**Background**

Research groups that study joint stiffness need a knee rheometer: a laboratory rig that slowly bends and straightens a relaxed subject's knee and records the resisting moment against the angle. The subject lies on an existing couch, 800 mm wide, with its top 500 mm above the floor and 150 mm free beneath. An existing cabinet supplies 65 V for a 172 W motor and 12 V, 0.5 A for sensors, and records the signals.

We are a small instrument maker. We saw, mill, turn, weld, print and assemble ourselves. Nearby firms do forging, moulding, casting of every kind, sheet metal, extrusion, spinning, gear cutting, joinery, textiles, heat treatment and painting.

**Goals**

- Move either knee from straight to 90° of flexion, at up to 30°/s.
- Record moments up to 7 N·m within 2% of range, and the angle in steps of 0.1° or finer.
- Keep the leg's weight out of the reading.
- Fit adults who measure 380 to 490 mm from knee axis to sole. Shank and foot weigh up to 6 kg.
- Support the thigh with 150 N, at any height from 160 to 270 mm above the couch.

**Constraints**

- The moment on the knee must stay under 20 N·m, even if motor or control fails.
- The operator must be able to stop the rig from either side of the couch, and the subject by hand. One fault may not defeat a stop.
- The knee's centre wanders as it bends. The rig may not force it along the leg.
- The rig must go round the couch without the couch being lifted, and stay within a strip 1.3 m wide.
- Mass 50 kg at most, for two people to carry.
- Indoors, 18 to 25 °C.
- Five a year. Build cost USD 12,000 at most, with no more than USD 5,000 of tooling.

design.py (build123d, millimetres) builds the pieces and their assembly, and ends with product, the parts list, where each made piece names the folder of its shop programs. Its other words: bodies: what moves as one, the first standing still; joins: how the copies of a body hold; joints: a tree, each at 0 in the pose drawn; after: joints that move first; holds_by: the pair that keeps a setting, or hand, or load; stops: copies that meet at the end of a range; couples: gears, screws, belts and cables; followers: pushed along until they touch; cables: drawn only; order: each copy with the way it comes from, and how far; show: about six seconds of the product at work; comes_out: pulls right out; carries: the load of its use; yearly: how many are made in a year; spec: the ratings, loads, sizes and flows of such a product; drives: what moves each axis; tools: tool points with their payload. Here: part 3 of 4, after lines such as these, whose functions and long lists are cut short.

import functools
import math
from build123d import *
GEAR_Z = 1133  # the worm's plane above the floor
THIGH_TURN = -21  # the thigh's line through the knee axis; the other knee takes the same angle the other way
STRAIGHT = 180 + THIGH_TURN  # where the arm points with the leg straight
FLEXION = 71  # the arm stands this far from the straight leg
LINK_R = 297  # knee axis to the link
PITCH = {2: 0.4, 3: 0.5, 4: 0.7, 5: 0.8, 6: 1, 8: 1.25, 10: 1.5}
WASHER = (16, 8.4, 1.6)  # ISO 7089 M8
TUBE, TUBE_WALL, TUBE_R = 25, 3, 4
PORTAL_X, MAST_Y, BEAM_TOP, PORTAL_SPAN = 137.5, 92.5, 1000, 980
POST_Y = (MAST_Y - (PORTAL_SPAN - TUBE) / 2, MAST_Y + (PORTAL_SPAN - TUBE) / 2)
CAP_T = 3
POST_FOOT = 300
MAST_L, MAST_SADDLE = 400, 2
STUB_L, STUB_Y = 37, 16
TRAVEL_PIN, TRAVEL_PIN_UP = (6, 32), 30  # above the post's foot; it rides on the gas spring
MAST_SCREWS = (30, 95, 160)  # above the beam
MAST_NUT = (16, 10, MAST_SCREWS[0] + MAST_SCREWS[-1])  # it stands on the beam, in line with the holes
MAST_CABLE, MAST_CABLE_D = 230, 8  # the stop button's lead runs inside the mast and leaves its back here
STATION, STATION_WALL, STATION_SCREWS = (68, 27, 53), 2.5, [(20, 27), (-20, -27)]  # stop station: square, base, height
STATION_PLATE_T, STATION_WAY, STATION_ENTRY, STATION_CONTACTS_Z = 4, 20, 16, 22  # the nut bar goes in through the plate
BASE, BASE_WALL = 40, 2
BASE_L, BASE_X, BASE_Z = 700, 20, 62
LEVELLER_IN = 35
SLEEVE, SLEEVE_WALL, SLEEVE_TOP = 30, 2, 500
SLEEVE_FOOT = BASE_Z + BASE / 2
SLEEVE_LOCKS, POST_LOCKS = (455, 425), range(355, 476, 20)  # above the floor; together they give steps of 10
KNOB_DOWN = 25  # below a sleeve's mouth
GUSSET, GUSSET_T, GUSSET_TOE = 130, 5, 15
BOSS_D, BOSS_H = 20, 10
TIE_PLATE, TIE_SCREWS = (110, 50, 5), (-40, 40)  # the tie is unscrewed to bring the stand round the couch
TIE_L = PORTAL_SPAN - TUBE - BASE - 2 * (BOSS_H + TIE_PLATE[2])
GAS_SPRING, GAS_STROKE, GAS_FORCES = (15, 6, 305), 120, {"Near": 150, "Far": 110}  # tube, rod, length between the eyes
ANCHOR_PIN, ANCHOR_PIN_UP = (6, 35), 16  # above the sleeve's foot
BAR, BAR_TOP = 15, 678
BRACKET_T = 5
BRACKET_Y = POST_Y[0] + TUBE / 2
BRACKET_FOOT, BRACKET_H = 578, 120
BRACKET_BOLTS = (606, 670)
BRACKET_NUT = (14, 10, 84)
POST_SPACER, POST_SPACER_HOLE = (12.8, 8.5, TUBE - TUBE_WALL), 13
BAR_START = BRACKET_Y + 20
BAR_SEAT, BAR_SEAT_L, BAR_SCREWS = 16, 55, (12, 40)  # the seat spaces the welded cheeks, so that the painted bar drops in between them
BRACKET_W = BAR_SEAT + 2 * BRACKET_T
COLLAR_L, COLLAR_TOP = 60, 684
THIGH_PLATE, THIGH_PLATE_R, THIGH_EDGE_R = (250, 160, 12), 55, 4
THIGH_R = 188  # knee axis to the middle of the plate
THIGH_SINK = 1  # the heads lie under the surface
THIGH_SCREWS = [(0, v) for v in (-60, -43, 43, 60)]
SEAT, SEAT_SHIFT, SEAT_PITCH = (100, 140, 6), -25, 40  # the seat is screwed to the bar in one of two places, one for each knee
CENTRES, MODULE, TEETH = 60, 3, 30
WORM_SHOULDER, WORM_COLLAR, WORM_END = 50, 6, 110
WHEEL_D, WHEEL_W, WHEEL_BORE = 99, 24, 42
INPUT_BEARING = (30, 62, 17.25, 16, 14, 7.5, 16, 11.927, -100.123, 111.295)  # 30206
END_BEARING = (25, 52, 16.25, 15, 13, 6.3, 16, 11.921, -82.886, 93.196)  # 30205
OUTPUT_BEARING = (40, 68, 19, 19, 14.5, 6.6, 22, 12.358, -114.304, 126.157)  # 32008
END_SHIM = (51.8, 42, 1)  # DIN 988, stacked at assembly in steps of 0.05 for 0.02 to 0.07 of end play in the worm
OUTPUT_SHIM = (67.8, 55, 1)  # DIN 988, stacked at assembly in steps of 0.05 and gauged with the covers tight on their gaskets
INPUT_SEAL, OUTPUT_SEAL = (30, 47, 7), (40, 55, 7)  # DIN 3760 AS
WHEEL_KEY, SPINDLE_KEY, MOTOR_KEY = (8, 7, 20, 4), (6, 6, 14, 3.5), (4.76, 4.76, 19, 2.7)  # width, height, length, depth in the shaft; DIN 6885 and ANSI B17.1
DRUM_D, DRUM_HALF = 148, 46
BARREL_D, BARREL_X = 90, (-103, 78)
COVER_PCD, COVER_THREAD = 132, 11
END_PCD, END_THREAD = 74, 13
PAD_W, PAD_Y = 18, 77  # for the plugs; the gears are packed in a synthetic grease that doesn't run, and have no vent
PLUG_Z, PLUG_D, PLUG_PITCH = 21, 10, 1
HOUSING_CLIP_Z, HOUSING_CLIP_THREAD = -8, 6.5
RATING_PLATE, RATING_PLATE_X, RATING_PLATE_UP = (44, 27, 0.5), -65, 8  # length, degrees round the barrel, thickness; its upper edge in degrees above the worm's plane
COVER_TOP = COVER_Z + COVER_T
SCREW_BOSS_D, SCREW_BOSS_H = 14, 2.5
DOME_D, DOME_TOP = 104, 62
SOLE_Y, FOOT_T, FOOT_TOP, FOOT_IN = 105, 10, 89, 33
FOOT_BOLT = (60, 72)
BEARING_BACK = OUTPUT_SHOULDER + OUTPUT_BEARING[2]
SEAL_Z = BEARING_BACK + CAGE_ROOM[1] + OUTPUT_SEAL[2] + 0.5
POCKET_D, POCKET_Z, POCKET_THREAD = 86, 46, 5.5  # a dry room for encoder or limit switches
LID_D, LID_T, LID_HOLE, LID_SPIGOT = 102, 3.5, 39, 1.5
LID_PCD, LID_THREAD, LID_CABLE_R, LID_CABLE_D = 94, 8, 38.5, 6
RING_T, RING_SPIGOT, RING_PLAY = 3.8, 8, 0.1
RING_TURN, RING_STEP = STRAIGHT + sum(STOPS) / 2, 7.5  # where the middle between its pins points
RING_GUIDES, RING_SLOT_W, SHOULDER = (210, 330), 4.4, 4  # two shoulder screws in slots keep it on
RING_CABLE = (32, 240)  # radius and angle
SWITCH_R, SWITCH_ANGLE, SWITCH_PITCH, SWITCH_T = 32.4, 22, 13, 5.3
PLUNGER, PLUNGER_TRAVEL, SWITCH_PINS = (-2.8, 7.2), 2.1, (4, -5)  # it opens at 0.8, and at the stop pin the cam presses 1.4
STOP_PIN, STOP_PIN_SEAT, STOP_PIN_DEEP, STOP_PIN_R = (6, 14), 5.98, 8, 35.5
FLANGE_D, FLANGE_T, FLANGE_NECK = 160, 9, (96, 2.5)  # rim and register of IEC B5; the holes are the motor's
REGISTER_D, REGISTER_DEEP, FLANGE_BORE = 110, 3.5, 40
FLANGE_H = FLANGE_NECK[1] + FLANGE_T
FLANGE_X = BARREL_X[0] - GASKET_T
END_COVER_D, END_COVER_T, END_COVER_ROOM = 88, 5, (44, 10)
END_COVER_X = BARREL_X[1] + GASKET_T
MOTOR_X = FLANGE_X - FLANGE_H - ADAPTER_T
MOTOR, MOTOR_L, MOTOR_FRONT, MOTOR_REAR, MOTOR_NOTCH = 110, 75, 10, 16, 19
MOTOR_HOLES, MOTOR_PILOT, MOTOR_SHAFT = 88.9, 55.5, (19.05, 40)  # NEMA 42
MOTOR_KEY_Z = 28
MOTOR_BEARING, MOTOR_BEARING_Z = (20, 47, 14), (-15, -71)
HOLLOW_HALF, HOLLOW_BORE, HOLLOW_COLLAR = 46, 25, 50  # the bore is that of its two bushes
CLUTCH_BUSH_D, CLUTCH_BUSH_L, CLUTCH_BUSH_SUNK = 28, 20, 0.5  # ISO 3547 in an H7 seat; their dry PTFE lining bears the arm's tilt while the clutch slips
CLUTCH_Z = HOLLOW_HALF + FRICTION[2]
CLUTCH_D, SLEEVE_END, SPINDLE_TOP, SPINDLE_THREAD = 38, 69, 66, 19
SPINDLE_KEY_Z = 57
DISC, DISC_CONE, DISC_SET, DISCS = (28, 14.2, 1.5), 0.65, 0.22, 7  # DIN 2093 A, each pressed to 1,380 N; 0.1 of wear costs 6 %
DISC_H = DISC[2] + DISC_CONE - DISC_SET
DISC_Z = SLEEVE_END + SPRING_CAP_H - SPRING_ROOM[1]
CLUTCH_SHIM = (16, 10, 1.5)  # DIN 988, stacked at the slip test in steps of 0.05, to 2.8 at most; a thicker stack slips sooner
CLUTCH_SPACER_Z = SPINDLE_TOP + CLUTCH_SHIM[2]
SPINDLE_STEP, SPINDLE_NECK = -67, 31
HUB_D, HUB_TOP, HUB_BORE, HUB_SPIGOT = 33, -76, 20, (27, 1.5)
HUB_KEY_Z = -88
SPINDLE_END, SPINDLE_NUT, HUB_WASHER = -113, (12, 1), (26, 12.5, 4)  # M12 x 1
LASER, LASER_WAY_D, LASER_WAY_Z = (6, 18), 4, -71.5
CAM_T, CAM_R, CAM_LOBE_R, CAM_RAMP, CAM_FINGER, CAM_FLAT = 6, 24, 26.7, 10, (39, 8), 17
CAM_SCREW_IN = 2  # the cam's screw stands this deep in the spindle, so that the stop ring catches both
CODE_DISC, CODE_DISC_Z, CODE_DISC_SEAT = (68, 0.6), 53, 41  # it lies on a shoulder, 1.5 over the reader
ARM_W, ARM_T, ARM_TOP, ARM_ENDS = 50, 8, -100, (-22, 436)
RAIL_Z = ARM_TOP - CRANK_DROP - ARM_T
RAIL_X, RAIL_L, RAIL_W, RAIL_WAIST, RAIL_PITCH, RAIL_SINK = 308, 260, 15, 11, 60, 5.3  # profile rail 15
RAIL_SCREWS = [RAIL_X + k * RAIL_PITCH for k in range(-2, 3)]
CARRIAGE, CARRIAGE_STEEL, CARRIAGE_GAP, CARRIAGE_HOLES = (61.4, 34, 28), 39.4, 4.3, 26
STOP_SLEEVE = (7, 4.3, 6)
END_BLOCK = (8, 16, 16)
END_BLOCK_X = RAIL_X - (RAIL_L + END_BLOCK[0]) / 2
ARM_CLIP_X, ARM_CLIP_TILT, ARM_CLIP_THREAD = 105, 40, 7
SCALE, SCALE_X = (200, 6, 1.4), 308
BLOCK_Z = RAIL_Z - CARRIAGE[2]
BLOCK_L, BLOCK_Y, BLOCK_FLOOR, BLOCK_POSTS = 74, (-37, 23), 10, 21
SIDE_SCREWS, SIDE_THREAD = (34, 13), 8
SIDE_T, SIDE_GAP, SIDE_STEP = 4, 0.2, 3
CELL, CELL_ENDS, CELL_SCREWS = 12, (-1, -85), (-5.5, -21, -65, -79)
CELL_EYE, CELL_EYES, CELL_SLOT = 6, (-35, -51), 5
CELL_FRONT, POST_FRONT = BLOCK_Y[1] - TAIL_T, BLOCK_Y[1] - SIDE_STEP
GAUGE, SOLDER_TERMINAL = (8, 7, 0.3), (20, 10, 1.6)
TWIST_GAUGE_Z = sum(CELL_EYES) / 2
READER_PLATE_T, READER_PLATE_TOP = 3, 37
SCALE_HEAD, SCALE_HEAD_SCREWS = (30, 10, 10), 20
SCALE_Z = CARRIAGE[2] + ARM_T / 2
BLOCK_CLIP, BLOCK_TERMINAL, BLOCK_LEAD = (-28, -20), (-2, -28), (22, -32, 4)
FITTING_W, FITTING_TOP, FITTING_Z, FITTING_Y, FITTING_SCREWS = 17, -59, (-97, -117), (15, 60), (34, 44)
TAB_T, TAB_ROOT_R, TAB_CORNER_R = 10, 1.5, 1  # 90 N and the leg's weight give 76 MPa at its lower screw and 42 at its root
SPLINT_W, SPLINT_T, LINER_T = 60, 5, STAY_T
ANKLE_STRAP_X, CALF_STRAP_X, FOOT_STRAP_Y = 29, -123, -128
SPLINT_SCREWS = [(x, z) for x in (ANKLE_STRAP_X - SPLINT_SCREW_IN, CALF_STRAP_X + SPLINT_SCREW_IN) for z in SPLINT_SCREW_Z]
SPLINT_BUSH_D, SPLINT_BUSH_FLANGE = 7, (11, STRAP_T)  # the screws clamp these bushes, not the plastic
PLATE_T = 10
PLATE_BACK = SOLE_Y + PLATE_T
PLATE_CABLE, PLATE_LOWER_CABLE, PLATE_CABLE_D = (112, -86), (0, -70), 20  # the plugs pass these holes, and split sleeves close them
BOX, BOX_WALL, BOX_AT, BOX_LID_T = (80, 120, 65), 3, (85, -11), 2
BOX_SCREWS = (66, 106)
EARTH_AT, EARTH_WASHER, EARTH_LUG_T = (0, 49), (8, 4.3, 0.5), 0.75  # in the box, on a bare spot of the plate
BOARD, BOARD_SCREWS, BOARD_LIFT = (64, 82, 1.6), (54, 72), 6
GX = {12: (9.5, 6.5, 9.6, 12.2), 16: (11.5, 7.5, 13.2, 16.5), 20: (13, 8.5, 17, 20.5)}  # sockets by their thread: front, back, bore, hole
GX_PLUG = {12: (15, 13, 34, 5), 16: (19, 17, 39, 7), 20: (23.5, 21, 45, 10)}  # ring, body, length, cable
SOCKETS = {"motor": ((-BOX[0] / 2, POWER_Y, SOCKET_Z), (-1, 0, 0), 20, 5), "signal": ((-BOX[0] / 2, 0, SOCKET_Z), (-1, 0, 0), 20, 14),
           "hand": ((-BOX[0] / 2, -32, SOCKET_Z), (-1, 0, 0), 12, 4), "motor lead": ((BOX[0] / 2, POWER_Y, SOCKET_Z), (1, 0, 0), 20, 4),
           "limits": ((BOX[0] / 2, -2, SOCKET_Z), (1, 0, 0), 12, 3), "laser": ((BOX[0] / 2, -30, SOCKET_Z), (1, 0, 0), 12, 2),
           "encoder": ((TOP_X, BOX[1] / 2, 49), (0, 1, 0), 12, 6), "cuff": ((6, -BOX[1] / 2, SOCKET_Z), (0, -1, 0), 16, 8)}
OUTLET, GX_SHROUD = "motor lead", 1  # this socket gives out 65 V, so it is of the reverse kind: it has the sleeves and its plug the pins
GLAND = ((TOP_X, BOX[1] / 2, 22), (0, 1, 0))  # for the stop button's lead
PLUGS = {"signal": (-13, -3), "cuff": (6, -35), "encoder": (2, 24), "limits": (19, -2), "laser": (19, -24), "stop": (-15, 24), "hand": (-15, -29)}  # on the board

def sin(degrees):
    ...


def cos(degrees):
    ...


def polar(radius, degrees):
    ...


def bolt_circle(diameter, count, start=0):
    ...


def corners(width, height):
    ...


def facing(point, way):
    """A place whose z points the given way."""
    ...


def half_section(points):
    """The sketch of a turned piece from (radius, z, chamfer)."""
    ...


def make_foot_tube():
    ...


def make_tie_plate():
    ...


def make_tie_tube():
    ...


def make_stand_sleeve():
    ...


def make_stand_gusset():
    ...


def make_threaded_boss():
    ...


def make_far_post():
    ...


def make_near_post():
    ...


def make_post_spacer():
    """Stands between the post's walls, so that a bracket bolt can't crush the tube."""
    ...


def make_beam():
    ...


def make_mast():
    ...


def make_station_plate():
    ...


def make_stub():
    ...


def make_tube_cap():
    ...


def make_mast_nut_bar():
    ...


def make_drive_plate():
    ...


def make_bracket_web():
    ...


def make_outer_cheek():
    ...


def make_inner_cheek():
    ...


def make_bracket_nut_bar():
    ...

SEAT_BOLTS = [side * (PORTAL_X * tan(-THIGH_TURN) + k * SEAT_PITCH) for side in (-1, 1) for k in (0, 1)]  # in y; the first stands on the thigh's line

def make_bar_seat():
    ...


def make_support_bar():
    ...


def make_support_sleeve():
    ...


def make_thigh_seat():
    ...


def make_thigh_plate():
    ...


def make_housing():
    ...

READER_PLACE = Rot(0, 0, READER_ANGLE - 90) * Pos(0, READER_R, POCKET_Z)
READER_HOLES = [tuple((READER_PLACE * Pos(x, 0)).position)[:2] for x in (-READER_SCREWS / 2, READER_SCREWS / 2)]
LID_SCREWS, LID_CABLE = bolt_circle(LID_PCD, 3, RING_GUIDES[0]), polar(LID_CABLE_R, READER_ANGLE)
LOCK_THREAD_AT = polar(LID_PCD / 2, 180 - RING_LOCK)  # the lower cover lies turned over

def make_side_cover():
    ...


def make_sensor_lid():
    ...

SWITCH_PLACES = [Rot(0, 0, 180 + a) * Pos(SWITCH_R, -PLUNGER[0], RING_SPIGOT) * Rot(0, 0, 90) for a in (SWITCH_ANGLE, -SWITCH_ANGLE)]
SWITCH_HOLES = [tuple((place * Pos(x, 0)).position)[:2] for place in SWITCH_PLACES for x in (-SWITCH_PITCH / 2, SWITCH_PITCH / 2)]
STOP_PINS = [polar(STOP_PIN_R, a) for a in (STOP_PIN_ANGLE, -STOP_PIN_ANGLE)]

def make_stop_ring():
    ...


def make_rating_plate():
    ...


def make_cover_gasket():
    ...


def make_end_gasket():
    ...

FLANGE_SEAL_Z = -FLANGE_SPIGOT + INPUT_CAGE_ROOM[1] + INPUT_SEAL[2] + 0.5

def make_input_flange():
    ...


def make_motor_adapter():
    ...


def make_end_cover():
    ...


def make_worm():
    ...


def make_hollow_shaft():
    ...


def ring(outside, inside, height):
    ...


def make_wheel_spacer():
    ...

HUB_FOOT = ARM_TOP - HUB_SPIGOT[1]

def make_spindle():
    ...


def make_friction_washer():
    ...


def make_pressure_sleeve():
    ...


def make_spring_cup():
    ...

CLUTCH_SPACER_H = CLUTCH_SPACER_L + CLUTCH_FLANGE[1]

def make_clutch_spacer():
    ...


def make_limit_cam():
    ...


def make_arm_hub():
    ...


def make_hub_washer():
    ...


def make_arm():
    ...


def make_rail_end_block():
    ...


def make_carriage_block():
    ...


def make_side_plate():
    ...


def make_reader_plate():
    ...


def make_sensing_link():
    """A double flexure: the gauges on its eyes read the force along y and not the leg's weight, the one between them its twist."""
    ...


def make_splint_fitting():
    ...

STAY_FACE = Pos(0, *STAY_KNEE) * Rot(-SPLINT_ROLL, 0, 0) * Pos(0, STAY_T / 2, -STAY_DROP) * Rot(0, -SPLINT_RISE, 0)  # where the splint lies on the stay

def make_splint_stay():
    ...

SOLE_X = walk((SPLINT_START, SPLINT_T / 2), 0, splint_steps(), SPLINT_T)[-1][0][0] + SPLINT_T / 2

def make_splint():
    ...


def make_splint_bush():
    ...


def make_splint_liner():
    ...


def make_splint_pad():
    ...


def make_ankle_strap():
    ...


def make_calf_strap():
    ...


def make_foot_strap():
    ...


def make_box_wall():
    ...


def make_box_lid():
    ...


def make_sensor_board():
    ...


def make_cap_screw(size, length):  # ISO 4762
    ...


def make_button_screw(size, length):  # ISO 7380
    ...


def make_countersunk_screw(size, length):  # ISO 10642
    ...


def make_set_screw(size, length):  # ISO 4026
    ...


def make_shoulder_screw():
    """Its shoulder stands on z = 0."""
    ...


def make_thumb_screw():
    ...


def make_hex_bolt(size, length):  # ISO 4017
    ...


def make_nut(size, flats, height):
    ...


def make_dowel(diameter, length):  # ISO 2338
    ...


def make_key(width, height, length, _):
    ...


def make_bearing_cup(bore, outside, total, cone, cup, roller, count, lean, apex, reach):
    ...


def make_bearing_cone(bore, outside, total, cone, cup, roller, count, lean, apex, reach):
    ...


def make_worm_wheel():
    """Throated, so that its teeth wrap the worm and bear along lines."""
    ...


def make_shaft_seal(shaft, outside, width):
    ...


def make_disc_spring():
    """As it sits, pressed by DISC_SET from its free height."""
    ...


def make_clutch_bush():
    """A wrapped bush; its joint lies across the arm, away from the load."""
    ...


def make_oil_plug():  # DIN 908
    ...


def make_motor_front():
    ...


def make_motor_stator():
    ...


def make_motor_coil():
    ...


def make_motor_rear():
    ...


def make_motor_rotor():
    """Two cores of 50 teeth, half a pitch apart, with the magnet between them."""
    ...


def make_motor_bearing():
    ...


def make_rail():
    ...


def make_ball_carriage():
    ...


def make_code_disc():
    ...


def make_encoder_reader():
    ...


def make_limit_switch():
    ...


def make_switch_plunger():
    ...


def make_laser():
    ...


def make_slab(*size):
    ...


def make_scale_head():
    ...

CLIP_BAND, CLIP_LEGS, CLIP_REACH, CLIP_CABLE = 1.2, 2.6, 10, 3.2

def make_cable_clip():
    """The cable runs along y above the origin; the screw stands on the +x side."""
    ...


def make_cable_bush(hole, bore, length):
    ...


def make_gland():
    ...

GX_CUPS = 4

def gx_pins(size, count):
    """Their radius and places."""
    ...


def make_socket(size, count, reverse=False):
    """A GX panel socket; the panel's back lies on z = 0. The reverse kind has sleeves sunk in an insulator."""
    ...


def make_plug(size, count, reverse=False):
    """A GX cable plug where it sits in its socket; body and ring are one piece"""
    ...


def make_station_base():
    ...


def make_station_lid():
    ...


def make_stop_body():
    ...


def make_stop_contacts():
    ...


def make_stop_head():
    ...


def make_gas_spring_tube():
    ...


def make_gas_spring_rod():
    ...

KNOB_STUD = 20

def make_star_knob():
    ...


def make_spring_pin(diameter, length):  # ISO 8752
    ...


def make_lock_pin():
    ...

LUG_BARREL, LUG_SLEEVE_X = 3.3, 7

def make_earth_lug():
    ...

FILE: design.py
def make_lug_sleeve():
    with BuildPart() as sleeve:
        with BuildSketch(Plane.YZ.offset(LUG_SLEEVE_X)):
            with Locations((0, LUG_BARREL / 2)):
                Circle(2.15)
                Circle(LUG_BARREL / 2 + 0.03, mode=Mode.SUBTRACT)
        extrude(amount=10)
        fillet(sleeve.edges().filter_by(GeomType.CIRCLE).group_by(Axis.X)[-1].sort_by(SortBy.RADIUS)[-1], 0.2)
    return sleeve.part


LEVELLER_H, LEVELLER_BALL = 21, 12


def make_leveller_stud():
    with BuildPart() as stud:
        revolve(half_section([(0, -LEVELLER_BALL), (3.5, -LEVELLER_BALL), (3.5, 0), (4, 0), (4, 40, 0.75), (0, 40)]), Axis.Z)
        with BuildSketch():
            RegularPolygon(5, 6, major_radius=False)
        extrude(amount=-5)
        with Locations((0, 0, -LEVELLER_BALL)):
            Sphere(LEVELLER_BALL / 2)
    return stud.part


def make_leveller_base():
    with BuildPart() as base:
        revolve(half_section([(0, -LEVELLER_H), (20, -LEVELLER_H), (20, -17.4, 0.6), (10.2, -11.5), (8.6, -9.1), (0, -9.1)]), Axis.Z)
        with Locations((0, 0, -LEVELLER_BALL)):
            Sphere(LEVELLER_BALL / 2 + 0.1, mode=Mode.SUBTRACT)
    return base.part


def make_tube_plug():
    """Four ribs on a sleeve grip the tube."""
    with BuildPart() as plug:
        for inset, z, height, mode in [(0, 0, 5, Mode.ADD), (BASE_WALL + 1.2, -13, 13, Mode.ADD), *[(BASE_WALL - 0.02, -2.8 * k, 0.9, Mode.ADD) for k in range(1, 5)], (BASE_WALL + 2.8, -13, 13, Mode.SUBTRACT)]:
            with BuildSketch(Plane.XY.offset(z)):
                RectangleRounded(BASE - 2 * inset, BASE - 2 * inset, max(TUBE_R - inset, 0.5))
            extrude(amount=height, mode=mode)
        fillet(plug.edges().group_by(Axis.Z)[-1], 2)
    return plug.part


# ================================================================ places
GEAR = Pos(0, 0, GEAR_Z)
FLIP = Rot(0, 180, 0)
SIDES = [GEAR, GEAR * FLIP]  # upper and lower cover
TURN = GEAR * Rot(0, 0, STRAIGHT + FLEXION)
RING = GEAR * Rot(0, 0, RING_TURN) * Pos(0, 0, -DOME_TOP)
RING_SCREW = SIDES[1] * Pos(*LOCK_THREAD_AT, DOME_TOP + RING_T)
SLIDE = TURN * Pos(LINK_R, 0, BLOCK_Z)
STAY = SLIDE * Pos(0, 0, FITTING_Z[1])
SPLINT = STAY * STAY_FACE
WHEEL = GEAR * Rot(0, 0, -90)
PLATE = GEAR * Pos(0, PLATE_BACK, 0) * Rot(90, 0, 0)
TERMINAL = GEAR * Pos(BOX_AT[0], PLATE_BACK, BOX_AT[1]) * Plane((0, 0, 0), (-1, 0, 0), (0, 1, 0)).location
PANEL = TERMINAL * Pos(0, 0, BOX[2])
ALONG_Y = Rot(-90, 0, 0)
THIGH = Pos(0, 0, BAR_TOP) * Rot(0, 0, THIGH_TURN) * Pos(THIGH_R, 0, 0)
TIE_ENDS = [Plane((PORTAL_X, y + side * BASE / 2, BASE_Z), (1, 0, 0), (0, side, 0)).location for y, side in zip(POST_Y, (1, -1))]

MAST_TOP = Pos(PORTAL_X, MAST_Y, BEAM_TOP + MAST_L)
STOP_STATION = MAST_TOP * Pos(0, 0, STATION_PLATE_T)
GAS_TOPS = [Pos(PORTAL_X, y, POST_FOOT + TRAVEL_PIN_UP) for y in POST_Y]
GAS_FEET = [Pos(PORTAL_X, y, SLEEVE_FOOT + ANCHOR_PIN_UP) * Rot(0, 0, 90) for y in POST_Y]
LEVELLERS = [(BASE_X + side * (BASE_L / 2 - LEVELLER_IN), y) for y in POST_Y for side in (-1, 1)]
BASE_UNDER = BASE_Z - BASE / 2
CLAMPS = [*[facing((PORTAL_X + SLEEVE / 2, y, SLEEVE_TOP - KNOB_DOWN), (1, 0, 0)) for y in POST_Y],
          facing((PORTAL_X - SLEEVE / 2, POST_Y[1], COLLAR_TOP - KNOB_DOWN), (-1, 0, 0))]
LOCK_PINS = [Plane((PORTAL_X, y + side * SLEEVE / 2, SLEEVE_LOCKS[0]), (1, 0, 0), (0, side, 0)).location for y, side in zip(POST_Y, (-1, 1))]
KNOB_OUT = Pos(0, 0, KNOB_STUD - (SLEEVE - TUBE) / 2)
FOOT_BOLTS = [GEAR * facing((x, SOLE_Y - FOOT_T, z), (0, -1, 0)) for x, z in corners(2 * FOOT_BOLT[0], 2 * FOOT_BOLT[1])]
POST_BOLTS = [facing((PORTAL_X, POST_Y[0] - TUBE / 2, z), (0, -1, 0)) for z in BRACKET_BOLTS]
ON_WASHER = Pos(0, 0, WASHER[2])
CLIP_SCREWS = [SLIDE * Plane((*BLOCK_CLIP, -BLOCK_FLOOR), (0, 1, 0), (0, 0, -1)).location,
               TURN * Plane((ARM_CLIP_X, -ARM_W / 2, ARM_TOP - ARM_T / 2), (sin(ARM_CLIP_TILT), 0, cos(ARM_CLIP_TILT)), (0, -1, 0)).location,
               GEAR * Plane((0, PAD_Y, HOUSING_CLIP_Z), (0, 0, -1), (0, 1, 0)).location]
CLIPS = [place * Pos(-CLIP_REACH, 0, 0) for place in CLIP_SCREWS]
SWITCHES = [RING * place for place in SWITCH_PLACES]
IN_WALL = {name: TERMINAL * facing(at, out) * Pos(0, 0, -BOX_WALL) for name, (at, out, *_) in SOCKETS.items()}
IN_SEAT = Rot(0, 90, 0)  # a key along a shaft


def inward(x):
    """On the worm's axis, z toward the end cover."""
    return GEAR * Pos(x, -CENTRES, 0) * Rot(0, 90, 0)


def outward(x):
    """On the worm's axis, z toward the motor."""
    return GEAR * Pos(x, -CENTRES, 0) * Rot(0, -90, 0)


def point(place, *at):
    return [round(v, 2) for v in (place * Pos(*at)).position]


def way(place, *along):
    return [round(v, 4) for v in (place * Pos(*along)).position - place.position]


if __name__ == "__main__":
    foot_tube, stand_sleeve, gusset, boss, tube_cap = make_foot_tube(), make_stand_sleeve(), make_stand_gusset(), make_threaded_boss(), make_tube_cap()
    side_cover, cover_gasket, end_gasket, friction_washer = make_side_cover(), make_cover_gasket(), make_end_gasket(), make_friction_washer()
    output_cup, output_cone, output_seal = make_bearing_cup(*OUTPUT_BEARING), make_bearing_cone(*OUTPUT_BEARING), make_shaft_seal(*OUTPUT_SEAL)
    washer, disc_spring, spindle_key, coil, motor_bearing = ring(*WASHER), make_disc_spring(), make_key(*SPINDLE_KEY), make_motor_coil(), make_motor_bearing()
    star_knob, cover_screw, rail_screw, lid_bush = make_star_knob(), make_cap_screw(6, 20), make_cap_screw(4, 20), make_cable_bush(LID_CABLE_D + 0.2, 4.2, 5)
    motor, reader_plate = inward(MOTOR_X), SLIDE * Pos(0, BLOCK_Y[0], 0) * Rot(90, 0, 0)
    under_arm = TURN * Pos(0, 0, RAIL_Z) * Rot(180, 0, 0)
    assembly = Compound(children=[
        *[Pos(BASE_X - BASE_L / 2, y, BASE_Z) * Rot(90, 90, 0) * foot_tube for y in POST_Y],  # Foot tube
        Pos(PORTAL_X, MAST_Y + TIE_L / 2, BASE_Z) * Rot(90, 0, 0) * make_tie_tube(),  # Tie tube-1
        *[end * Pos(0, 0, BOSS_H) * make_tie_plate() for end in TIE_ENDS],  # Tie plate
        *[end * Pos(x, 0, BOSS_H + TIE_PLATE[2]) * make_cap_screw(8, 16) for end in TIE_ENDS for x in TIE_SCREWS],  # Tie screw
        *[Pos(PORTAL_X, y, SLEEVE_FOOT) * stand_sleeve for y in POST_Y],  # Stand sleeve
        *[Pos(PORTAL_X, y, SLEEVE_FOOT) * Rot(0, 0, a) * Pos(SLEEVE / 2, GUSSET_T / 2, 0) * Rot(90, 0, 0) * gusset for y in POST_Y for a in (0, 180)],  # Stand gusset
        *[place * boss for place in [Pos(x, y, BASE_UNDER) * FLIP for x, y in LEVELLERS] + CLAMPS + [end * Pos(x, 0) for end in TIE_ENDS for x in TIE_SCREWS]],  # Threaded boss
        *[Pos(x, y, LEVELLER_H) * make_leveller_stud() for x, y in LEVELLERS],  # Levelling stud
        *[Pos(x, y, LEVELLER_H) * make_leveller_base() for x, y in LEVELLERS],  # Levelling foot
        *[Pos(x, y, BASE_UNDER - BOSS_H) * FLIP * make_nut(8, 13, 6.8) for x, y in LEVELLERS],  # Foot nut
        *[Pos(BASE_X + side * BASE_L / 2, y, BASE_Z) * Rot(0, side * 90, 0) * make_tube_plug() for y in POST_Y for side in (-1, 1)],  # Tube plug
        *[place * KNOB_OUT * star_knob for place in CLAMPS],  # Star knob
        Pos(PORTAL_X, POST_Y[0], POST_FOOT) * make_near_post(),  # Near post-1
        Pos(PORTAL_X, POST_Y[1], POST_FOOT) * make_far_post(),  # Far post-1
        Pos(PORTAL_X, POST_Y[1] - TUBE / 2, BEAM_TOP - TUBE / 2) * Rot(90, 0, 0) * make_beam(),  # Beam-1
        Pos(PORTAL_X, MAST_Y, BEAM_TOP) * make_mast(),  # Mast-1
        Pos(PORTAL_X + TUBE / 2, STUB_Y, BEAM_TOP - TUBE / 2) * Rot(90, 90, 0) * make_stub(),  # Stub-1
        *[Pos(PORTAL_X, y, BEAM_TOP - CAP_T) * tube_cap for y in POST_Y],  # Tube cap
        Pos(PORTAL_X + TUBE / 2 + STUB_L, STUB_Y, BEAM_TOP - TUBE / 2) * Rot(0, 90, 0) * tube_cap,  # Tube cap-3
        MAST_TOP * make_station_plate(),  # Station plate-1
        STOP_STATION * make_station_base(),  # Stop station base-1
        *[STOP_STATION * Pos(x, y, STATION_WALL) * make_button_screw(4, 8) for x, y in STATION_SCREWS],  # Station screw
        STOP_STATION * Pos(0, 0, STATION_WALL) * make_cable_bush(STATION_ENTRY + 0.2, 5, 10),  # Station bush-1
        STOP_STATION * make_station_lid(),  # Stop station lid-1
        STOP_STATION * make_stop_body(),  # Stop button body-1
        STOP_STATION * make_stop_head(),  # Stop button head-1
        STOP_STATION * make_stop_contacts(),  # Stop button contacts-1
        facing((PORTAL_X, SOLE_Y, BEAM_TOP + MAST_CABLE), (0, 1, 0)) * make_cable_bush(MAST_CABLE_D + 0.2, 5.2, TUBE_WALL),  # Mast bush-1
        *[place * Pos(TRAVEL_PIN[1] / 2, 0, 0) * Rot(0, 90, 0) * Rot(0, 0, 90) * make_spring_pin(*TRAVEL_PIN) for place in GAS_TOPS],  # Travel pin
        *[place * Pos(ANCHOR_PIN[1] / 2, 0, 0) * Rot(0, 90, 0) * Rot(0, 0, -90) * make_spring_pin(*ANCHOR_PIN) for place in GAS_FEET],  # Anchor pin
        GAS_TOPS[0] * make_gas_spring_tube(),  # Near gas spring tube-1
        GAS_FEET[0] * make_gas_spring_rod(),  # Near gas spring rod-1
        GAS_TOPS[1] * make_gas_spring_tube(),  # Far gas spring tube-1
        GAS_FEET[1] * make_gas_spring_rod(),  # Far gas spring rod-1
        *[place * make_lock_pin() for place in LOCK_PINS],  # Lock pin
        Pos(PORTAL_X, SOLE_Y - TUBE_WALL - MAST_NUT[1] / 2, BEAM_TOP + MAST_SCREWS[1]) * make_mast_nut_bar(),  # Mast nut bar-1
        PLATE * make_drive_plate(),  # Drive plate-1
        *[facing((PORTAL_X, PLATE_BACK, BEAM_TOP + z), (0, 1, 0)) * make_cap_screw(8, 25) for z in MAST_SCREWS],  # Mast screw
        Pos(PORTAL_X, BRACKET_Y + BRACKET_T, BRACKET_FOOT) * Rot(90, 0, 0) * make_bracket_web(),  # Bracket web-1
        Plane((PORTAL_X + BAR_SEAT / 2, BRACKET_Y + BRACKET_T, BRACKET_FOOT), (0, 1, 0), (1, 0, 0)).location * make_outer_cheek(),  # Outer cheek-1
        Plane((PORTAL_X - BRACKET_W / 2, BRACKET_Y + BRACKET_T, BRACKET_FOOT), (0, 1, 0), (1, 0, 0)).location * make_inner_cheek(),  # Inner cheek-1
        Pos(PORTAL_X, BAR_START, BAR_TOP - BAR - BAR_SEAT / 2) * ALONG_Y * make_bar_seat(),  # Bar seat-1
        Pos(PORTAL_X, BAR_START, BAR_TOP - BAR / 2) * ALONG_Y * make_support_bar(),  # Support bar-1
        *[Pos(PORTAL_X, BAR_START + y, BAR_TOP) * make_button_screw(6, 25) for y in BAR_SCREWS],  # Bar screw
        Pos(PORTAL_X, POST_Y[1], COLLAR_TOP - COLLAR_L) * make_support_sleeve(),  # Support sleeve-1
        THIGH * make_thigh_seat(),  # Thigh seat-1
        *[Pos(PORTAL_X, y, BAR_TOP - BAR) * FLIP * make_button_screw(6, 20) for y in SEAT_BOLTS[:2]],  # Seat screw
        THIGH * Pos(0, 0, SEAT[2]) * make_thigh_plate(),  # Thigh plate-1
        *[THIGH * Pos(x, y, SEAT[2] + THIGH_PLATE[2] - THIGH_SINK) * make_countersunk_screw(5, 16) for x, y in THIGH_SCREWS],  # Thigh screw
        Pos(PORTAL_X, BRACKET_Y + BRACKET_T + BRACKET_NUT[1] / 2, sum(BRACKET_BOLTS) / 2) * make_bracket_nut_bar(),  # Bracket nut bar-1
        *[Pos(PORTAL_X, BRACKET_Y - POST_SPACER[2], z) * ALONG_Y * make_post_spacer() for z in BRACKET_BOLTS],  # Post spacer
        *[place * washer for place in POST_BOLTS],  # Bracket washer
        *[place * ON_WASHER * make_hex_bolt(8, 40) for place in POST_BOLTS],  # Bracket bolt
        GEAR * make_housing(),  # Housing-1
        inward(RATING_PLATE_X) * Rot(0, 0, -90 - RATING_PLATE_UP) * make_rating_plate(),  # Rating plate-1
        *[side * Pos(0, 0, DRUM_HALF) * cover_gasket for side in SIDES],  # Cover gasket
        *[side * side_cover for side in SIDES],  # Side cover
        *[side * Pos(x, y, COVER_TOP + SCREW_BOSS_H) * cover_screw for side in SIDES for x, y in bolt_circle(COVER_PCD, 8)],  # Cover screw
        *[side * Pos(0, 0, SEAL_Z) * FLIP * output_seal for side in SIDES],  # Output seal
        *[side * Pos(0, 0, BEARING_BACK) * ring(*OUTPUT_SHIM) for side in SIDES],  # Output shim
        *[side * Pos(0, 0, BEARING_BACK) * FLIP * output_cup for side in SIDES],  # Output bearing cup
        *[side * Pos(0, 0, BEARING_BACK) * FLIP * output_cone for side in SIDES],  # Output bearing cone
        GEAR * Pos(0, 0, DOME_TOP) * make_sensor_lid(),  # Sensor lid-1
        *[GEAR * Pos(x, y, DOME_TOP + LID_T) * make_countersunk_screw(3, 10) for x, y in LID_SCREWS],  # Lid screw
        RING * make_stop_ring(),  # Stop ring-1
        *[GEAR * Pos(*polar(LID_PCD / 2, angle), -DOME_TOP) * FLIP * make_shoulder_screw() for angle in RING_GUIDES],  # Shoulder screw
        RING_SCREW * make_thumb_screw(),  # Thumb screw-1
        *[place * lid_bush for place in (GEAR * Pos(*LID_CABLE, DOME_TOP + LID_T), RING * Pos(*polar(*RING_CABLE), -RING_T) * FLIP)],  # Lid bush
        *[GEAR * facing((0, PAD_Y, z), (0, 1, 0)) * ring(14, PLUG_D + 0.2, 1) for z in (PLUG_Z, -PLUG_Z)],  # Plug ring
        *[GEAR * facing((0, PAD_Y + 1, z), (0, 1, 0)) * make_oil_plug() for z in (PLUG_Z, -PLUG_Z)],  # Oil plug
        *[place * washer for place in FOOT_BOLTS],  # Foot washer
        *[place * ON_WASHER * make_cap_screw(8, 20) for place in FOOT_BOLTS],  # Foot screw
        *[place * end_gasket for place in (outward(BARREL_X[0]), inward(BARREL_X[1]))],  # End gasket
        outward(FLANGE_X) * make_input_flange(),  # Input flange-1
        *[outward(FLANGE_X) * Pos(x, y, FLANGE_H - REGISTER_DEEP) * make_countersunk_screw(5, 20) for x, y in bolt_circle(END_PCD, 4)],  # Flange screw
        inward(FLANGE_X - FLANGE_SEAL_Z) * make_shaft_seal(*INPUT_SEAL),  # Input seal-1
        inward(WORM_SHOULDER + END_BEARING[2]) * ring(*END_SHIM),  # End shim-1
        inward(END_COVER_X) * make_end_cover(),  # End cover-1
        *[inward(END_COVER_X) * Pos(x, y, END_COVER_T) * make_button_screw(5, 16) for x, y in bolt_circle(END_PCD, 4)],  # End screw
        inward(0) * make_worm(),  # Worm-1
        inward(-WORM_SHOULDER - INPUT_BEARING[2]) * make_bearing_cup(*INPUT_BEARING),  # Input bearing cup-1
        inward(-WORM_SHOULDER - INPUT_BEARING[2]) * make_bearing_cone(*INPUT_BEARING),  # Input bearing cone-1
        outward(WORM_SHOULDER + END_BEARING[2]) * make_bearing_cup(*END_BEARING),  # End bearing cup-1
        outward(WORM_SHOULDER + END_BEARING[2]) * make_bearing_cone(*END_BEARING),  # End bearing cone-1
        WHEEL * make_worm_wheel(),  # Worm wheel-1
        WHEEL * make_hollow_shaft(),  # Hollow shaft-1
        *[TURN * Pos(0, 0, z) * make_clutch_bush() for z in (HOLLOW_HALF - CLUTCH_BUSH_SUNK - CLUTCH_BUSH_L, CLUTCH_BUSH_SUNK - HOLLOW_HALF)],  # Clutch bush
        WHEEL * Pos(WHEEL_BORE / 2 - WHEEL_KEY[3], 0, 0) * IN_SEAT * make_key(*WHEEL_KEY),  # Wheel key-1
        WHEEL * Pos(0, 0, WHEEL_W / 2) * make_wheel_spacer(),  # Wheel spacer-1
        outward(FLANGE_X - FLANGE_H) * make_motor_adapter(),  # Motor adapter-1
        motor * make_motor_front(),  # Motor front cap-1
        motor * make_motor_stator(),  # Motor stator-1
        *[motor * Rot(0, 0, 45 * k) * coil for k in range(8)],  # Motor coil
        motor * make_motor_rear(),  # Motor rear cap-1
        *[motor * Pos(0, 0, z) * motor_bearing for z in MOTOR_BEARING_Z],  # Motor bearing
        motor * make_motor_rotor(),  # Motor rotor-1
        motor * Pos(MOTOR_SHAFT[0] / 2 - MOTOR_KEY[3], 0, MOTOR_KEY_Z) * IN_SEAT * make_key(*MOTOR_KEY),  # Motor key-1
        *[outward(MOTOR_X - MOTOR_FRONT) * Pos(x, y) * make_cap_screw(8, 50) for x, y in corners(MOTOR_HOLES, MOTOR_HOLES)],  # Motor screw
        *[inward(FLANGE_X - FLANGE_NECK[1]) * Pos(x, y) * washer for x, y in corners(MOTOR_HOLES, MOTOR_HOLES)],  # Motor washer
        *[inward(FLANGE_X - FLANGE_NECK[1]) * Pos(x, y) * ON_WASHER * make_nut(8, 13, 6.8) for x, y in corners(MOTOR_HOLES, MOTOR_HOLES)],  # Motor nut
        TURN * make_spindle(),  # Spindle-1
        *[TURN * Pos(0, 0, z) * friction_washer for z in (HOLLOW_HALF, -CLUTCH_Z)],  # Friction washer
        *[TURN * Pos(bore / 2 - SPINDLE_KEY[3], 0, z) * IN_SEAT * spindle_key for bore, z in ((HOLLOW_BORE, SPINDLE_KEY_Z), (HUB_BORE, HUB_KEY_Z))],  # Spindle key
        TURN * Pos(0, 0, CLUTCH_Z) * make_pressure_sleeve(),  # Pressure sleeve-1
        TURN * Pos(0, 0, SPINDLE_TOP) * ring(*CLUTCH_SHIM),  # Clutch shim-1
        TURN * Pos(0, 0, SLEEVE_END) * make_spring_cup(),  # Spring cup-1
        *[TURN * Pos(0, 0, DISC_Z + (k + k % 2) * DISC_H) * Rot(0, 180 * (k % 2), 0) * disc_spring for k in range(DISCS)],  # Disc spring
        TURN * Pos(0, 0, CLUTCH_SPACER_Z) * make_clutch_spacer(),  # Clutch spacer-1
        TURN * Pos(0, 0, CLUTCH_SPACER_Z + CLUTCH_SPACER_H) * make_hex_bolt(10, 35),  # Clutch bolt-1
        TURN * Pos(0, 0, CODE_DISC_Z) * make_code_disc(),  # Code disc-1
        GEAR * READER_PLACE * make_encoder_reader(),  # Encoder reader-1
        *[GEAR * Pos(x, y, POCKET_Z + 1.6) * make_cap_screw(2, 6) for x, y in READER_HOLES],  # Reader screw
        TURN * Pos(0, 0, -CLUTCH_Z - CAM_T) * make_limit_cam(),  # Limit cam-1
        TURN * facing((-CLUTCH_D / 2 - 4, 0, -CLUTCH_Z - CAM_T / 2), (-1, 0, 0)) * make_set_screw(3, 4 + CAM_SCREW_IN),  # Cam screw-1
        *[place * make_limit_switch() for place in SWITCHES],  # Limit switch
        *[place * make_switch_plunger() for place in SWITCHES],  # Switch plunger
        *[RING * Pos(x, y, RING_SPIGOT + SWITCH_T) * make_button_screw(3, 10) for x, y in SWITCH_HOLES],  # Switch screw
        *[RING * Pos(x, y, RING_SPIGOT - STOP_PIN_DEEP + 1) * make_dowel(*STOP_PIN) for x, y in STOP_PINS],  # Stop pin
        TURN * Pos(0, 0, SPINDLE_END) * make_laser(),  # Laser sight-1
        TURN * facing((0, -SPINDLE_NECK / 2, LASER_WAY_Z), (0, -1, 0)) * make_cable_bush(LASER_WAY_D + 0.2, 2.2, 10),  # Spindle bush-1
        TURN * Pos(0, 0, ARM_TOP) * make_arm_hub(),  # Arm hub-1
        TURN * Pos(0, 0, ARM_TOP) * make_arm(),  # Arm-1
        TURN * Pos(0, 0, HUB_FOOT) * FLIP * make_hub_washer(),  # Hub washer-1
        TURN * Pos(0, 0, HUB_FOOT - HUB_WASHER[2]) * FLIP * make_nut(12, 18, 6),  # Hub nut-1
        under_arm * Pos(RAIL_X, 0, 0) * make_rail(),  # Rail-1
        *[under_arm * Pos(x, 0, RAIL_W - RAIL_SINK) * rail_screw for x in RAIL_SCREWS[1:-1]],  # Rail screw
        *[under_arm * Pos(x, 0, RAIL_W - RAIL_SINK) * ring(*STOP_SLEEVE) for x in RAIL_SCREWS[::4]],  # Stop sleeve
        *[under_arm * Pos(x, 0, RAIL_W - RAIL_SINK + STOP_SLEEVE[2]) * make_cap_screw(4, 25) for x in RAIL_SCREWS[::4]],  # Stop screw
        under_arm * Pos(END_BLOCK_X, 0, 0) * make_rail_end_block(),  # Rail end block-1
        under_arm * Pos(END_BLOCK_X, 0, END_BLOCK[2]) * make_button_screw(3, 20),  # End block screw-1
        TURN * Pos(SCALE_X, -ARM_W / 2, RAIL_Z + ARM_T / 2) * Rot(90, 0, 0) * make_slab(*SCALE),  # Scale tape-1
        under_arm * Pos(LINK_R, 0, 0) * make_ball_carriage(),  # Ball carriage-1
        SLIDE * make_carriage_block(),  # Carriage block-1
        *[SLIDE * Pos(x, y, -BLOCK_FLOOR) * FLIP * make_cap_screw(4, 14) for x, y in corners(CARRIAGE_HOLES, CARRIAGE_HOLES)],  # Block screw
        SLIDE * Pos(0, POST_FRONT + SIDE_T, SIDE_GAP) * Rot(90, 0, 0) * make_side_plate(),  # Side plate-1
        reader_plate * make_reader_plate(),  # Reader plate-1
        *[SLIDE * facing((a * SIDE_SCREWS[0], y, SIDE_SCREWS[1]), (0, y, 0)) * make_button_screw(3, 10) for y in (POST_FRONT + SIDE_T, BLOCK_Y[0] - READER_PLATE_T) for a in (1, -1)],  # Side screw
        reader_plate * Pos(0, SCALE_Z, 0) * FLIP * make_scale_head(),  # Scale head-1
        *[reader_plate * Pos(a * SCALE_HEAD_SCREWS / 2, SCALE_Z, READER_PLATE_T) * make_button_screw(3, 8) for a in (1, -1)],  # Head screw
        SLIDE * Pos(0, CELL_FRONT - CELL / 2, 0) * make_sensing_link(),  # Sensing link-1
        *[SLIDE * Pos(0, CELL_FRONT - CELL, z) * Rot(90, 0, 0) * make_slab(*GAUGE) for z in CELL_EYES],  # Strain gauge
        SLIDE * Pos(0, CELL_FRONT - CELL, TWIST_GAUGE_Z) * Rot(90, 0, 0) * make_slab(*GAUGE),  # Twist gauge-1
        *[SLIDE * facing((0, BLOCK_Y[1], z), (0, 1, 0)) * make_button_screw(4, 16) for z in CELL_SCREWS[:2]],  # Link screw
        *[SLIDE * facing((0, CELL_FRONT + TAB_T, z), (0, 1, 0)) * make_button_screw(4, 20) for z in CELL_SCREWS[2:]],  # Tab screw
        SLIDE * Pos(*BLOCK_TERMINAL, -BLOCK_FLOOR) * FLIP * make_slab(*SOLDER_TERMINAL),  # Solder terminal-1
        SLIDE * Pos(*BLOCK_LEAD[:2]) * make_cable_bush(BLOCK_LEAD[2] + 0.2, 2.2, BLOCK_FLOOR),  # Block bush-1
        SLIDE * make_splint_fitting(),  # Splint fitting-1
        *[SLIDE * Pos(0, y, FITTING_Z[0]) * make_countersunk_screw(4, 25) for y in FITTING_SCREWS],  # Fitting screw
        STAY * make_splint_stay(),  # Splint stay-1
        SPLINT * make_splint(),  # Splint-1
        *[SPLINT * facing((x, SPLINT_T, z), (0, 1, 0)) * make_splint_bush() for x, z in SPLINT_SCREWS],  # Splint bush
        *[SPLINT * facing((x, SPLINT_T + SPLINT_BUSH_FLANGE[1], z), (0, 1, 0)) * make_countersunk_screw(4, 10) for x, z in SPLINT_SCREWS],  # Splint screw
        SPLINT * make_splint_liner(),  # Splint liner-1
        SPLINT * Pos(0, -LINER_T, 0) * Rot(90, 0, 0) * make_splint_pad(),  # Splint pad-1
        SPLINT * Plane((ANKLE_STRAP_X, SPLINT_T, 0), (0, 1, 0), (-1, 0, 0)).location * make_ankle_strap(),  # Ankle strap-1
        SPLINT * Plane((CALF_STRAP_X, SPLINT_T, 0), (0, 1, 0), (1, 0, 0)).location * make_calf_strap(),  # Calf strap-1

        SPLINT * Plane((SOLE_X, FOOT_STRAP_Y, 0), (1, 0, 0), (0, 1, 0)).location * make_foot_strap(),  # Foot strap-1
        *[place * make_cable_clip() for place in CLIPS],  # Cable clip
        *[place * Pos(0, 0, CLIP_LEGS) * make_button_screw(4, 8) for place in CLIP_SCREWS],  # Clip screw
        *[TERMINAL * Pos(x, y) * ring(6, 3.2, BOARD_LIFT) for x, y in corners(*BOARD_SCREWS)],  # Board spacer
        TERMINAL * Pos(0, 0, BOARD_LIFT) * make_sensor_board(),  # Sensor board-1
        *[TERMINAL * Pos(x, y, BOARD_LIFT + BOARD[2]) * make_cap_screw(3, 16) for x, y in corners(*BOARD_SCREWS)],  # Board screw
        TERMINAL * Pos(*EARTH_AT) * ring(*EARTH_WASHER),  # Earth washer-1
        TERMINAL * Pos(*EARTH_AT, EARTH_WASHER[2]) * make_earth_lug(),  # Earth lug-1
        TERMINAL * Pos(*EARTH_AT, EARTH_WASHER[2]) * make_lug_sleeve(),  # Lug sleeve-1
        TERMINAL * Pos(*EARTH_AT, EARTH_WASHER[2] + EARTH_LUG_T) * make_cap_screw(4, 10),  # Earth screw-1
        *[PLATE * Pos(x, y, PLATE_T) * make_cable_bush(PLATE_CABLE_D + 0.2, 6, PLATE_T) for x, y in (PLATE_CABLE, PLATE_LOWER_CABLE)],  # Plate bush
        TERMINAL * make_box_wall(),  # Box wall-1
        TERMINAL * facing(*GLAND) * make_gland(),  # Gland-1
        TERMINAL * facing(*GLAND) * Pos(0, 0, -BOX_WALL) * FLIP * make_nut(12, 15, 3),  # Gland nut-1
        PANEL * make_box_lid(),  # Box lid-1
        *[PANEL * Pos(x, y, BOX_LID_T) * make_cap_screw(4, 75) for x, y in corners(*BOX_SCREWS)],  # Box screw
        IN_WALL["motor"] * make_socket(*SOCKETS["motor"][2:]),  # Motor socket-1
        IN_WALL["signal"] * make_socket(*SOCKETS["signal"][2:]),  # Signal socket-1
        IN_WALL["hand"] * make_socket(*SOCKETS["hand"][2:]),  # Hand switch socket-1
        IN_WALL[OUTLET] * make_socket(*SOCKETS[OUTLET][2:], reverse=True),  # Motor lead socket-1
        IN_WALL["limits"] * make_socket(*SOCKETS["limits"][2:]),  # Limit socket-1
        IN_WALL["laser"] * make_socket(*SOCKETS["laser"][2:]),  # Laser socket-1
        IN_WALL["encoder"] * make_socket(*SOCKETS["encoder"][2:]),  # Encoder socket-1
        IN_WALL["cuff"] * make_socket(*SOCKETS["cuff"][2:]),  # Cuff socket-1
        *[IN_WALL[name] * Pos(0, 0, BOX_WALL) * make_nut(20, 23, 2) for name in ("motor", "signal", "motor lead")],  # Socket nut
        *[IN_WALL[name] * Pos(0, 0, BOX_WALL) * make_nut(12, 14, 2) for name in ("hand", "limits", "laser", "encoder")],  # Small socket nut
        IN_WALL["cuff"] * Pos(0, 0, BOX_WALL) * make_nut(16, 18, 2),  # Cuff socket nut-1
        IN_WALL[OUTLET] * make_plug(*SOCKETS[OUTLET][2:], reverse=True),  # Motor lead plug-1
        IN_WALL["limits"] * make_plug(*SOCKETS["limits"][2:]),  # Limit plug-1
        IN_WALL["laser"] * make_plug(*SOCKETS["laser"][2:]),  # Laser plug-1
        IN_WALL["encoder"] * make_plug(*SOCKETS["encoder"][2:]),  # Encoder plug-1
        IN_WALL["cuff"] * make_plug(*SOCKETS["cuff"][2:]),  # Cuff plug-1
    ])


# ================================================================ product
def made(name, material, finish, **more):
    return {name: {"folder": name.lower().replace(" ", "_"), "material": material, "finish": finish, **more}}


def unit(name, material, finish, grams, **more):
    return {"bought": name, "material": material, "finish": finish, "grams": grams, **more}


def thread(male, size, pitch, z0, z1, at=(0, 0)):
    return {"male": male, "d": size, "pitch": pitch, "from": [*at, z0], "to": [*at, z1]}


def copies(name, *numbers):
    """Copies by their numbers, or the first so many."""
    return [f"{name}-{n}" for n in (numbers if len(numbers) > 1 else range(1, numbers[0] + 1))]


def ones(*names):
    return [f"{name}-1" for name in names]


def put(what, origin, travel=60, **more):
    return {"put": what if isinstance(what, list) else [what], "from": list(origin), "travel": travel, **more}


def group(name, first, *steps):
    return {"group": name, "steps": [{"put": [first]}, *steps]}


def cable(diameter, finish, *runs, beside=(0, 0)):
    """A run is a body, a place and points in it, each with its heading where that is fixed; beside is a lead's seat in its bundle."""
    stations = [(body, Vector(point(place, *at[:3])), Vector(way(place, *at[3])) if at[3:] else None) for body, place, *points in runs for at in points]
    through = []
    for k, (body, at, heading) in enumerate(stations):
        heading = (heading or (stations[k + 1][1] - at).normalized() + (at - stations[k - 1][1]).normalized()).normalized()
        across = heading.cross(Vector(-1, 1, 0)).normalized()
        at = at + across * beside[0] + across.cross(heading) * beside[1]
        through.append([body, [round(v, 2) for v in at], [round(v, 3) for v in heading]])
    return {"d": diameter, "finish": finish, "through": through}


def in_plug(name):
    """From outside into that cable plug."""
    end = GX_PLUG[SOCKETS[name][2]][2] + 1
    return "portal", IN_WALL[name], (0, 0, end + 2, MZ), (0, 0, end - 10, MZ)


def on_socket(name, pin=None):
    """From the back of that socket, or of one of its pins, into the terminal box."""
    size, count = SOCKETS[name][2:]
    at = (0, 0) if pin is None else gx_pins(size, count)[1][pin]
    return "portal", IN_WALL[name], (*at, -GX[size][1] - (0 if pin is None else GX_CUPS), MZ)


def to_socket(name, pin):
    body, place, start = on_socket(name, pin)
    return body, place, (*start[:3], Z)


def in_clip(body, n, along=-1):
    return body, CLIPS[n - 1], *[(0, along * y, CLIP_CABLE, (0, along, 0)) for y in (-5, 5)]


def on_switch(n, side, heading):
    return "ring", SWITCHES[n - 1], (side * SWITCH_PINS[0], SWITCH_PINS[1], SWITCH_T / 2 + 0.6, heading)


def round_ring(radius, start):
    """Over the switches' pins, round to the ring's cable hole."""
    return "ring", RING, *[(*polar(radius, angle), RING_SPIGOT + 6.5) for angle in range(start, RING_CABLE[1] - 8, 12)], (*polar(*RING_CABLE), RING_SPIGOT + 1, MZ)


def on_board(plug):
    return "portal", TERMINAL, (*PLUGS[plug], BOARD_LIFT + BOARD[2], MZ)


BLUE, BLACK, BRIGHT, DARK, ZINC = "#2f8fe6 paint", "#161616 paint", "steel", "#2e2826 paint", "zinc steel"
S235, S355, ALLOY, STRONG_ALLOY = "mild steel S235", "structural steel S355", "aluminium 6061-T6", "aluminium 7075-T6"
STEPPER = "hybrid stepper motor NEMA 42, 110 x 75, 1.8 deg, 65 V, 5.5 A, 172 W, 8 N m, keyed shaft 19.05"
GUIDE = f"profile rail and carriage 15, standard, {RAIL_L} long, 11.4 kN"
LEVELLER = "levelling foot M8 x 40, base 40, 200 kg"
SWITCH = "limit switch, sealed, 18.5 x 7 x 5.3, M3 holes 13 apart, long-stroke plunger for sliding cams, normally closed, 2 A 12 V"
LUG = "crimp ring terminal M4, red, 0.5-1.5 mm2"
STOP = "emergency stop station 68 x 68 with rear entry, 40 mm head, twist release, 2 NC"
SOCKET_NAMES = {"motor": "Motor", "signal": "Signal", "hand": "Hand switch", "motor lead": "Motor lead", "limits": "Limit", "laser": "Laser", "encoder": "Encoder", "cuff": "Cuff"}
SOCKET_RATINGS = {"motor": "250 V, 7 A", "signal": "250 V, 5 A", "motor lead": "250 V, 10 A", "encoder": "125 V, 3 A"}
PLUGGED = ("motor lead", "limits", "laser", "encoder", "cuff")  # the other three plugs belong to the cabinet's leads and the hand switch
BEARINGS = {"Input": ("30206, 30 x 62 x 17.25", 76, 154), "End": ("30205, 25 x 52 x 16.25", 50, 100), "Output": ("32008, 40 x 68 x 19", 89, 181)}
X, Y, Z, MX, MY, MZ = (1, 0, 0), (0, 1, 0), (0, 0, 1), (-1, 0, 0), (0, -1, 0), (0, 0, -1)
OUT, CALF, TOES = way(TURN, 1, 0, 0), way(TURN, 0, 1, 0), way(TURN, 0, -1, 0)
BACK, LEG = way(SPLINT, 0, 1, 0), way(SPLINT, 0, -1, 0)

pieces = {
    **made("Foot tube", S235, BLACK), **made("Tie tube", S235, BLACK), **made("Stand sleeve", S235, BLACK), **made("Stand gusset", S235, BLACK),
    **made("Threaded boss", S235, BLACK), **made("Tie plate", S235, BLACK),
    **made("Near post", S355, BRIGHT), **made("Far post", S355, BRIGHT), **made("Beam", S355, BRIGHT), **made("Mast", S355, BRIGHT), **made("Stub", S355, BRIGHT),
    **made("Tube cap", S235, BRIGHT), **made("Station plate", S235, BRIGHT), **made("Mast nut bar", S235, ZINC), **made("Drive plate", S235, BLACK),
    **made("Bracket web", S235, DARK), **made("Outer cheek", S235, DARK), **made("Inner cheek", S235, DARK), **made("Bar seat", S235, DARK),
    **made("Bracket nut bar", S235, ZINC), **made("Post spacer", S235, ZINC),
    **made("Support bar", S235, DARK), **made("Support sleeve", S235, DARK), **made("Thigh seat", S235, DARK),
    **made("Thigh plate", "plywood", "#3b2418 paint"),
    **made("Housing", "aluminium A356", BLUE), **made("Side cover", "aluminium A356", BLUE), **made("Sensor lid", ALLOY, BLUE), **made("Stop ring", ALLOY, BLUE),
    **made("Rating plate", "aluminium 5052-H32", "white paint"),
    **made("Input flange", ALLOY, BLUE), **made("End cover", ALLOY, BLUE), **made("Motor adapter", ALLOY, "aluminium"),
    **made("Cover gasket", "card", "#1f5fa8 card"), **made("End gasket", "card", "#1f5fa8 card"),  # oil-proof gasket paper
    **made("Worm", "alloy steel 42CrMo4", "polished steel"),
    **made("Hollow shaft", "steel C45", "ground steel"), **made("Wheel spacer", "steel C45", BRIGHT), **made("Spindle", "steel C45", ZINC),
    **made("Friction washer", "phenolic laminate", "brown plastic"), **made("Pressure sleeve", "stainless steel 303", "stainless steel"),
    **made("Spring cup", "stainless steel 303", "stainless steel"), **made("Clutch spacer", "alloy steel 42CrMo4", ZINC), **made("Limit cam", "alloy steel 42CrMo4", ZINC),
    **made("Arm hub", S235, BLACK), **made("Hub washer", "steel C45", "blackened steel"), **made("Arm", S355, BLACK), **made("Rail end block", "acetal (POM)", "#9aa6b0 plastic"),
    **made("Carriage block", STRONG_ALLOY, "aluminium"), **made("Side plate", ALLOY, "aluminium"), **made("Reader plate", ALLOY, "aluminium"),
    **made("Sensing link", STRONG_ALLOY, "aluminium"), **made("Splint fitting", STRONG_ALLOY, "aluminium"), **made("Splint stay", S355, "#12302e paint"),
    **made("Splint", "ABS", "#e8641a plastic"), **made("Splint liner", "foam", "#f0c890 plastic"), **made("Splint pad", "foam", "#f0c890 plastic"),
    **made("Splint bush", "stainless steel 303", "stainless steel"),
    **made("Ankle strap", "fabric", "black fabric"), **made("Calf strap", "fabric", "black fabric"), **made("Foot strap", "fabric", "black fabric"),
    **made("Box wall", "aluminium 6063-T6", BLACK), **made("Box lid", "aluminium 5052-H32", BLACK), **made("Sensor board", "FR4", "green plastic"),
    "Motor front cap": unit(STEPPER, "die-cast aluminium", "aluminium", 300), "Motor rear cap": unit(STEPPER, "die-cast aluminium", "aluminium", 270),
    "Motor stator": unit(STEPPER, "laminated steel", BLACK, 2050), "Motor coil": unit(STEPPER, "copper", "copper", 45),
    "Motor bearing": unit(STEPPER, "bearing steel", "ground steel", 105), "Motor rotor": unit(STEPPER, "steel", "ground steel", 920),
    "Motor key": unit("parallel key ANSI B17.1, 3/16 x 3/16 x 3/4 inch", "steel C45", "bright steel", 3),
    "Worm wheel": unit(f"worm wheel, throated, module {MODULE}, {TEETH} teeth, right hand, centres {CENTRES}, bore {WHEEL_BORE} H7 with keyway", "phosphor bronze", "bronze", 1100),
    "Wheel key": unit("parallel key DIN6885 A 8 x 7 x 20, steel C45", "steel C45", "bright steel", 8),
    "End shim": unit("shim rings DIN 988 42 x 52, a stack of about 1 mm", "steel", "bright steel", 5.7),
    "Output shim": unit("shim rings DIN 988 55 x 68, a stack of about 1 mm", "steel", "bright steel", 9.7),
    "Clutch shim": unit("shim rings DIN 988 10 x 16, a stack of about 1.5 mm", "steel", "bright steel", 1.4),
    "Spindle key": unit("parallel key DIN6885 A 6 x 6 x 14, steel C45", "steel C45", "bright steel", 3.6),
    **{f"{where} bearing {part}": unit(f"taper roller bearing {name}", "bearing steel 100Cr6", "ground steel", grams)
       for where, (name, *weights) in BEARINGS.items() for part, grams in zip(("cup", "cone"), weights)},
    "Input seal": unit("rotary shaft seal 30 x 47 x 7, type AS, nbr", "rubber", "black rubber", 16),
    "Output seal": unit("rotary shaft seal 40 x 55 x 7, type AS, nbr", "rubber", "black rubber", 17),
    "Oil plug": unit("screw plug DIN908 M10x1, steel, hexagon socket 5", S235, ZINC, 7.3, threads=[thread(True, PLUG_D, PLUG_PITCH, 0, -8)]),
    "Plug ring": unit("flat sealing ring DIN 7603 10 x 14 x 1, copper, for M10", "copper", "copper", 0.6),
    "Clutch bush": unit(f"wrapped composite bush {HOLLOW_BORE} x {CLUTCH_BUSH_D} x {CLUTCH_BUSH_L}", "mild steel strip with sintered bronze and PTFE lining", "tin-plated steel", 18.7),
    "Disc spring": unit(f"disc spring DIN 2093 A 28, 28 x 14.2 x 1.5, pressed {DISC_SET} to 1380 N", "spring steel 51CrV4", "phosphated, dark grey", 5.4),
    "Shoulder screw": unit(f"shoulder screw 4 x {SHOULDER}, M3, 12.9", "alloy steel 12.9", BLUE, 1.5, threads=[thread(True, 3, PITCH[3], -1.5, -7)]),
    "Thumb screw": unit("knurled thumb screw M4 x 10, with collar, head 16 x 9.5", "stainless steel 303", "stainless steel", 8.5, threads=[thread(True, 4, PITCH[4], 0, -10)]),
    **{f"{side} gas spring {part}": unit(f"gas spring with eyes 6/15, stroke {GAS_STROKE}, length {GAS_SPRING[2]}, {newtons} N", material, finish, grams)
       for side, newtons in GAS_FORCES.items() for part, material, finish, grams in (("tube", S235, "black paint", 78), ("rod", "steel C35", "chrome", 40))},
    "Rail": unit(GUIDE, "bearing steel", "ground steel", 377),
    "Ball carriage": unit(GUIDE, "bearing steel", "ground steel", 180,
                          threads=[thread(False, 4, PITCH[4], CARRIAGE[2], CARRIAGE[2] - 5, at) for at in corners(CARRIAGE_HOLES, CARRIAGE_HOLES)]),
    "Stop sleeve": unit("round spacer M4 x 6, bore 4.3, outside 7, steel", "steel", "blackened steel", 1.1),
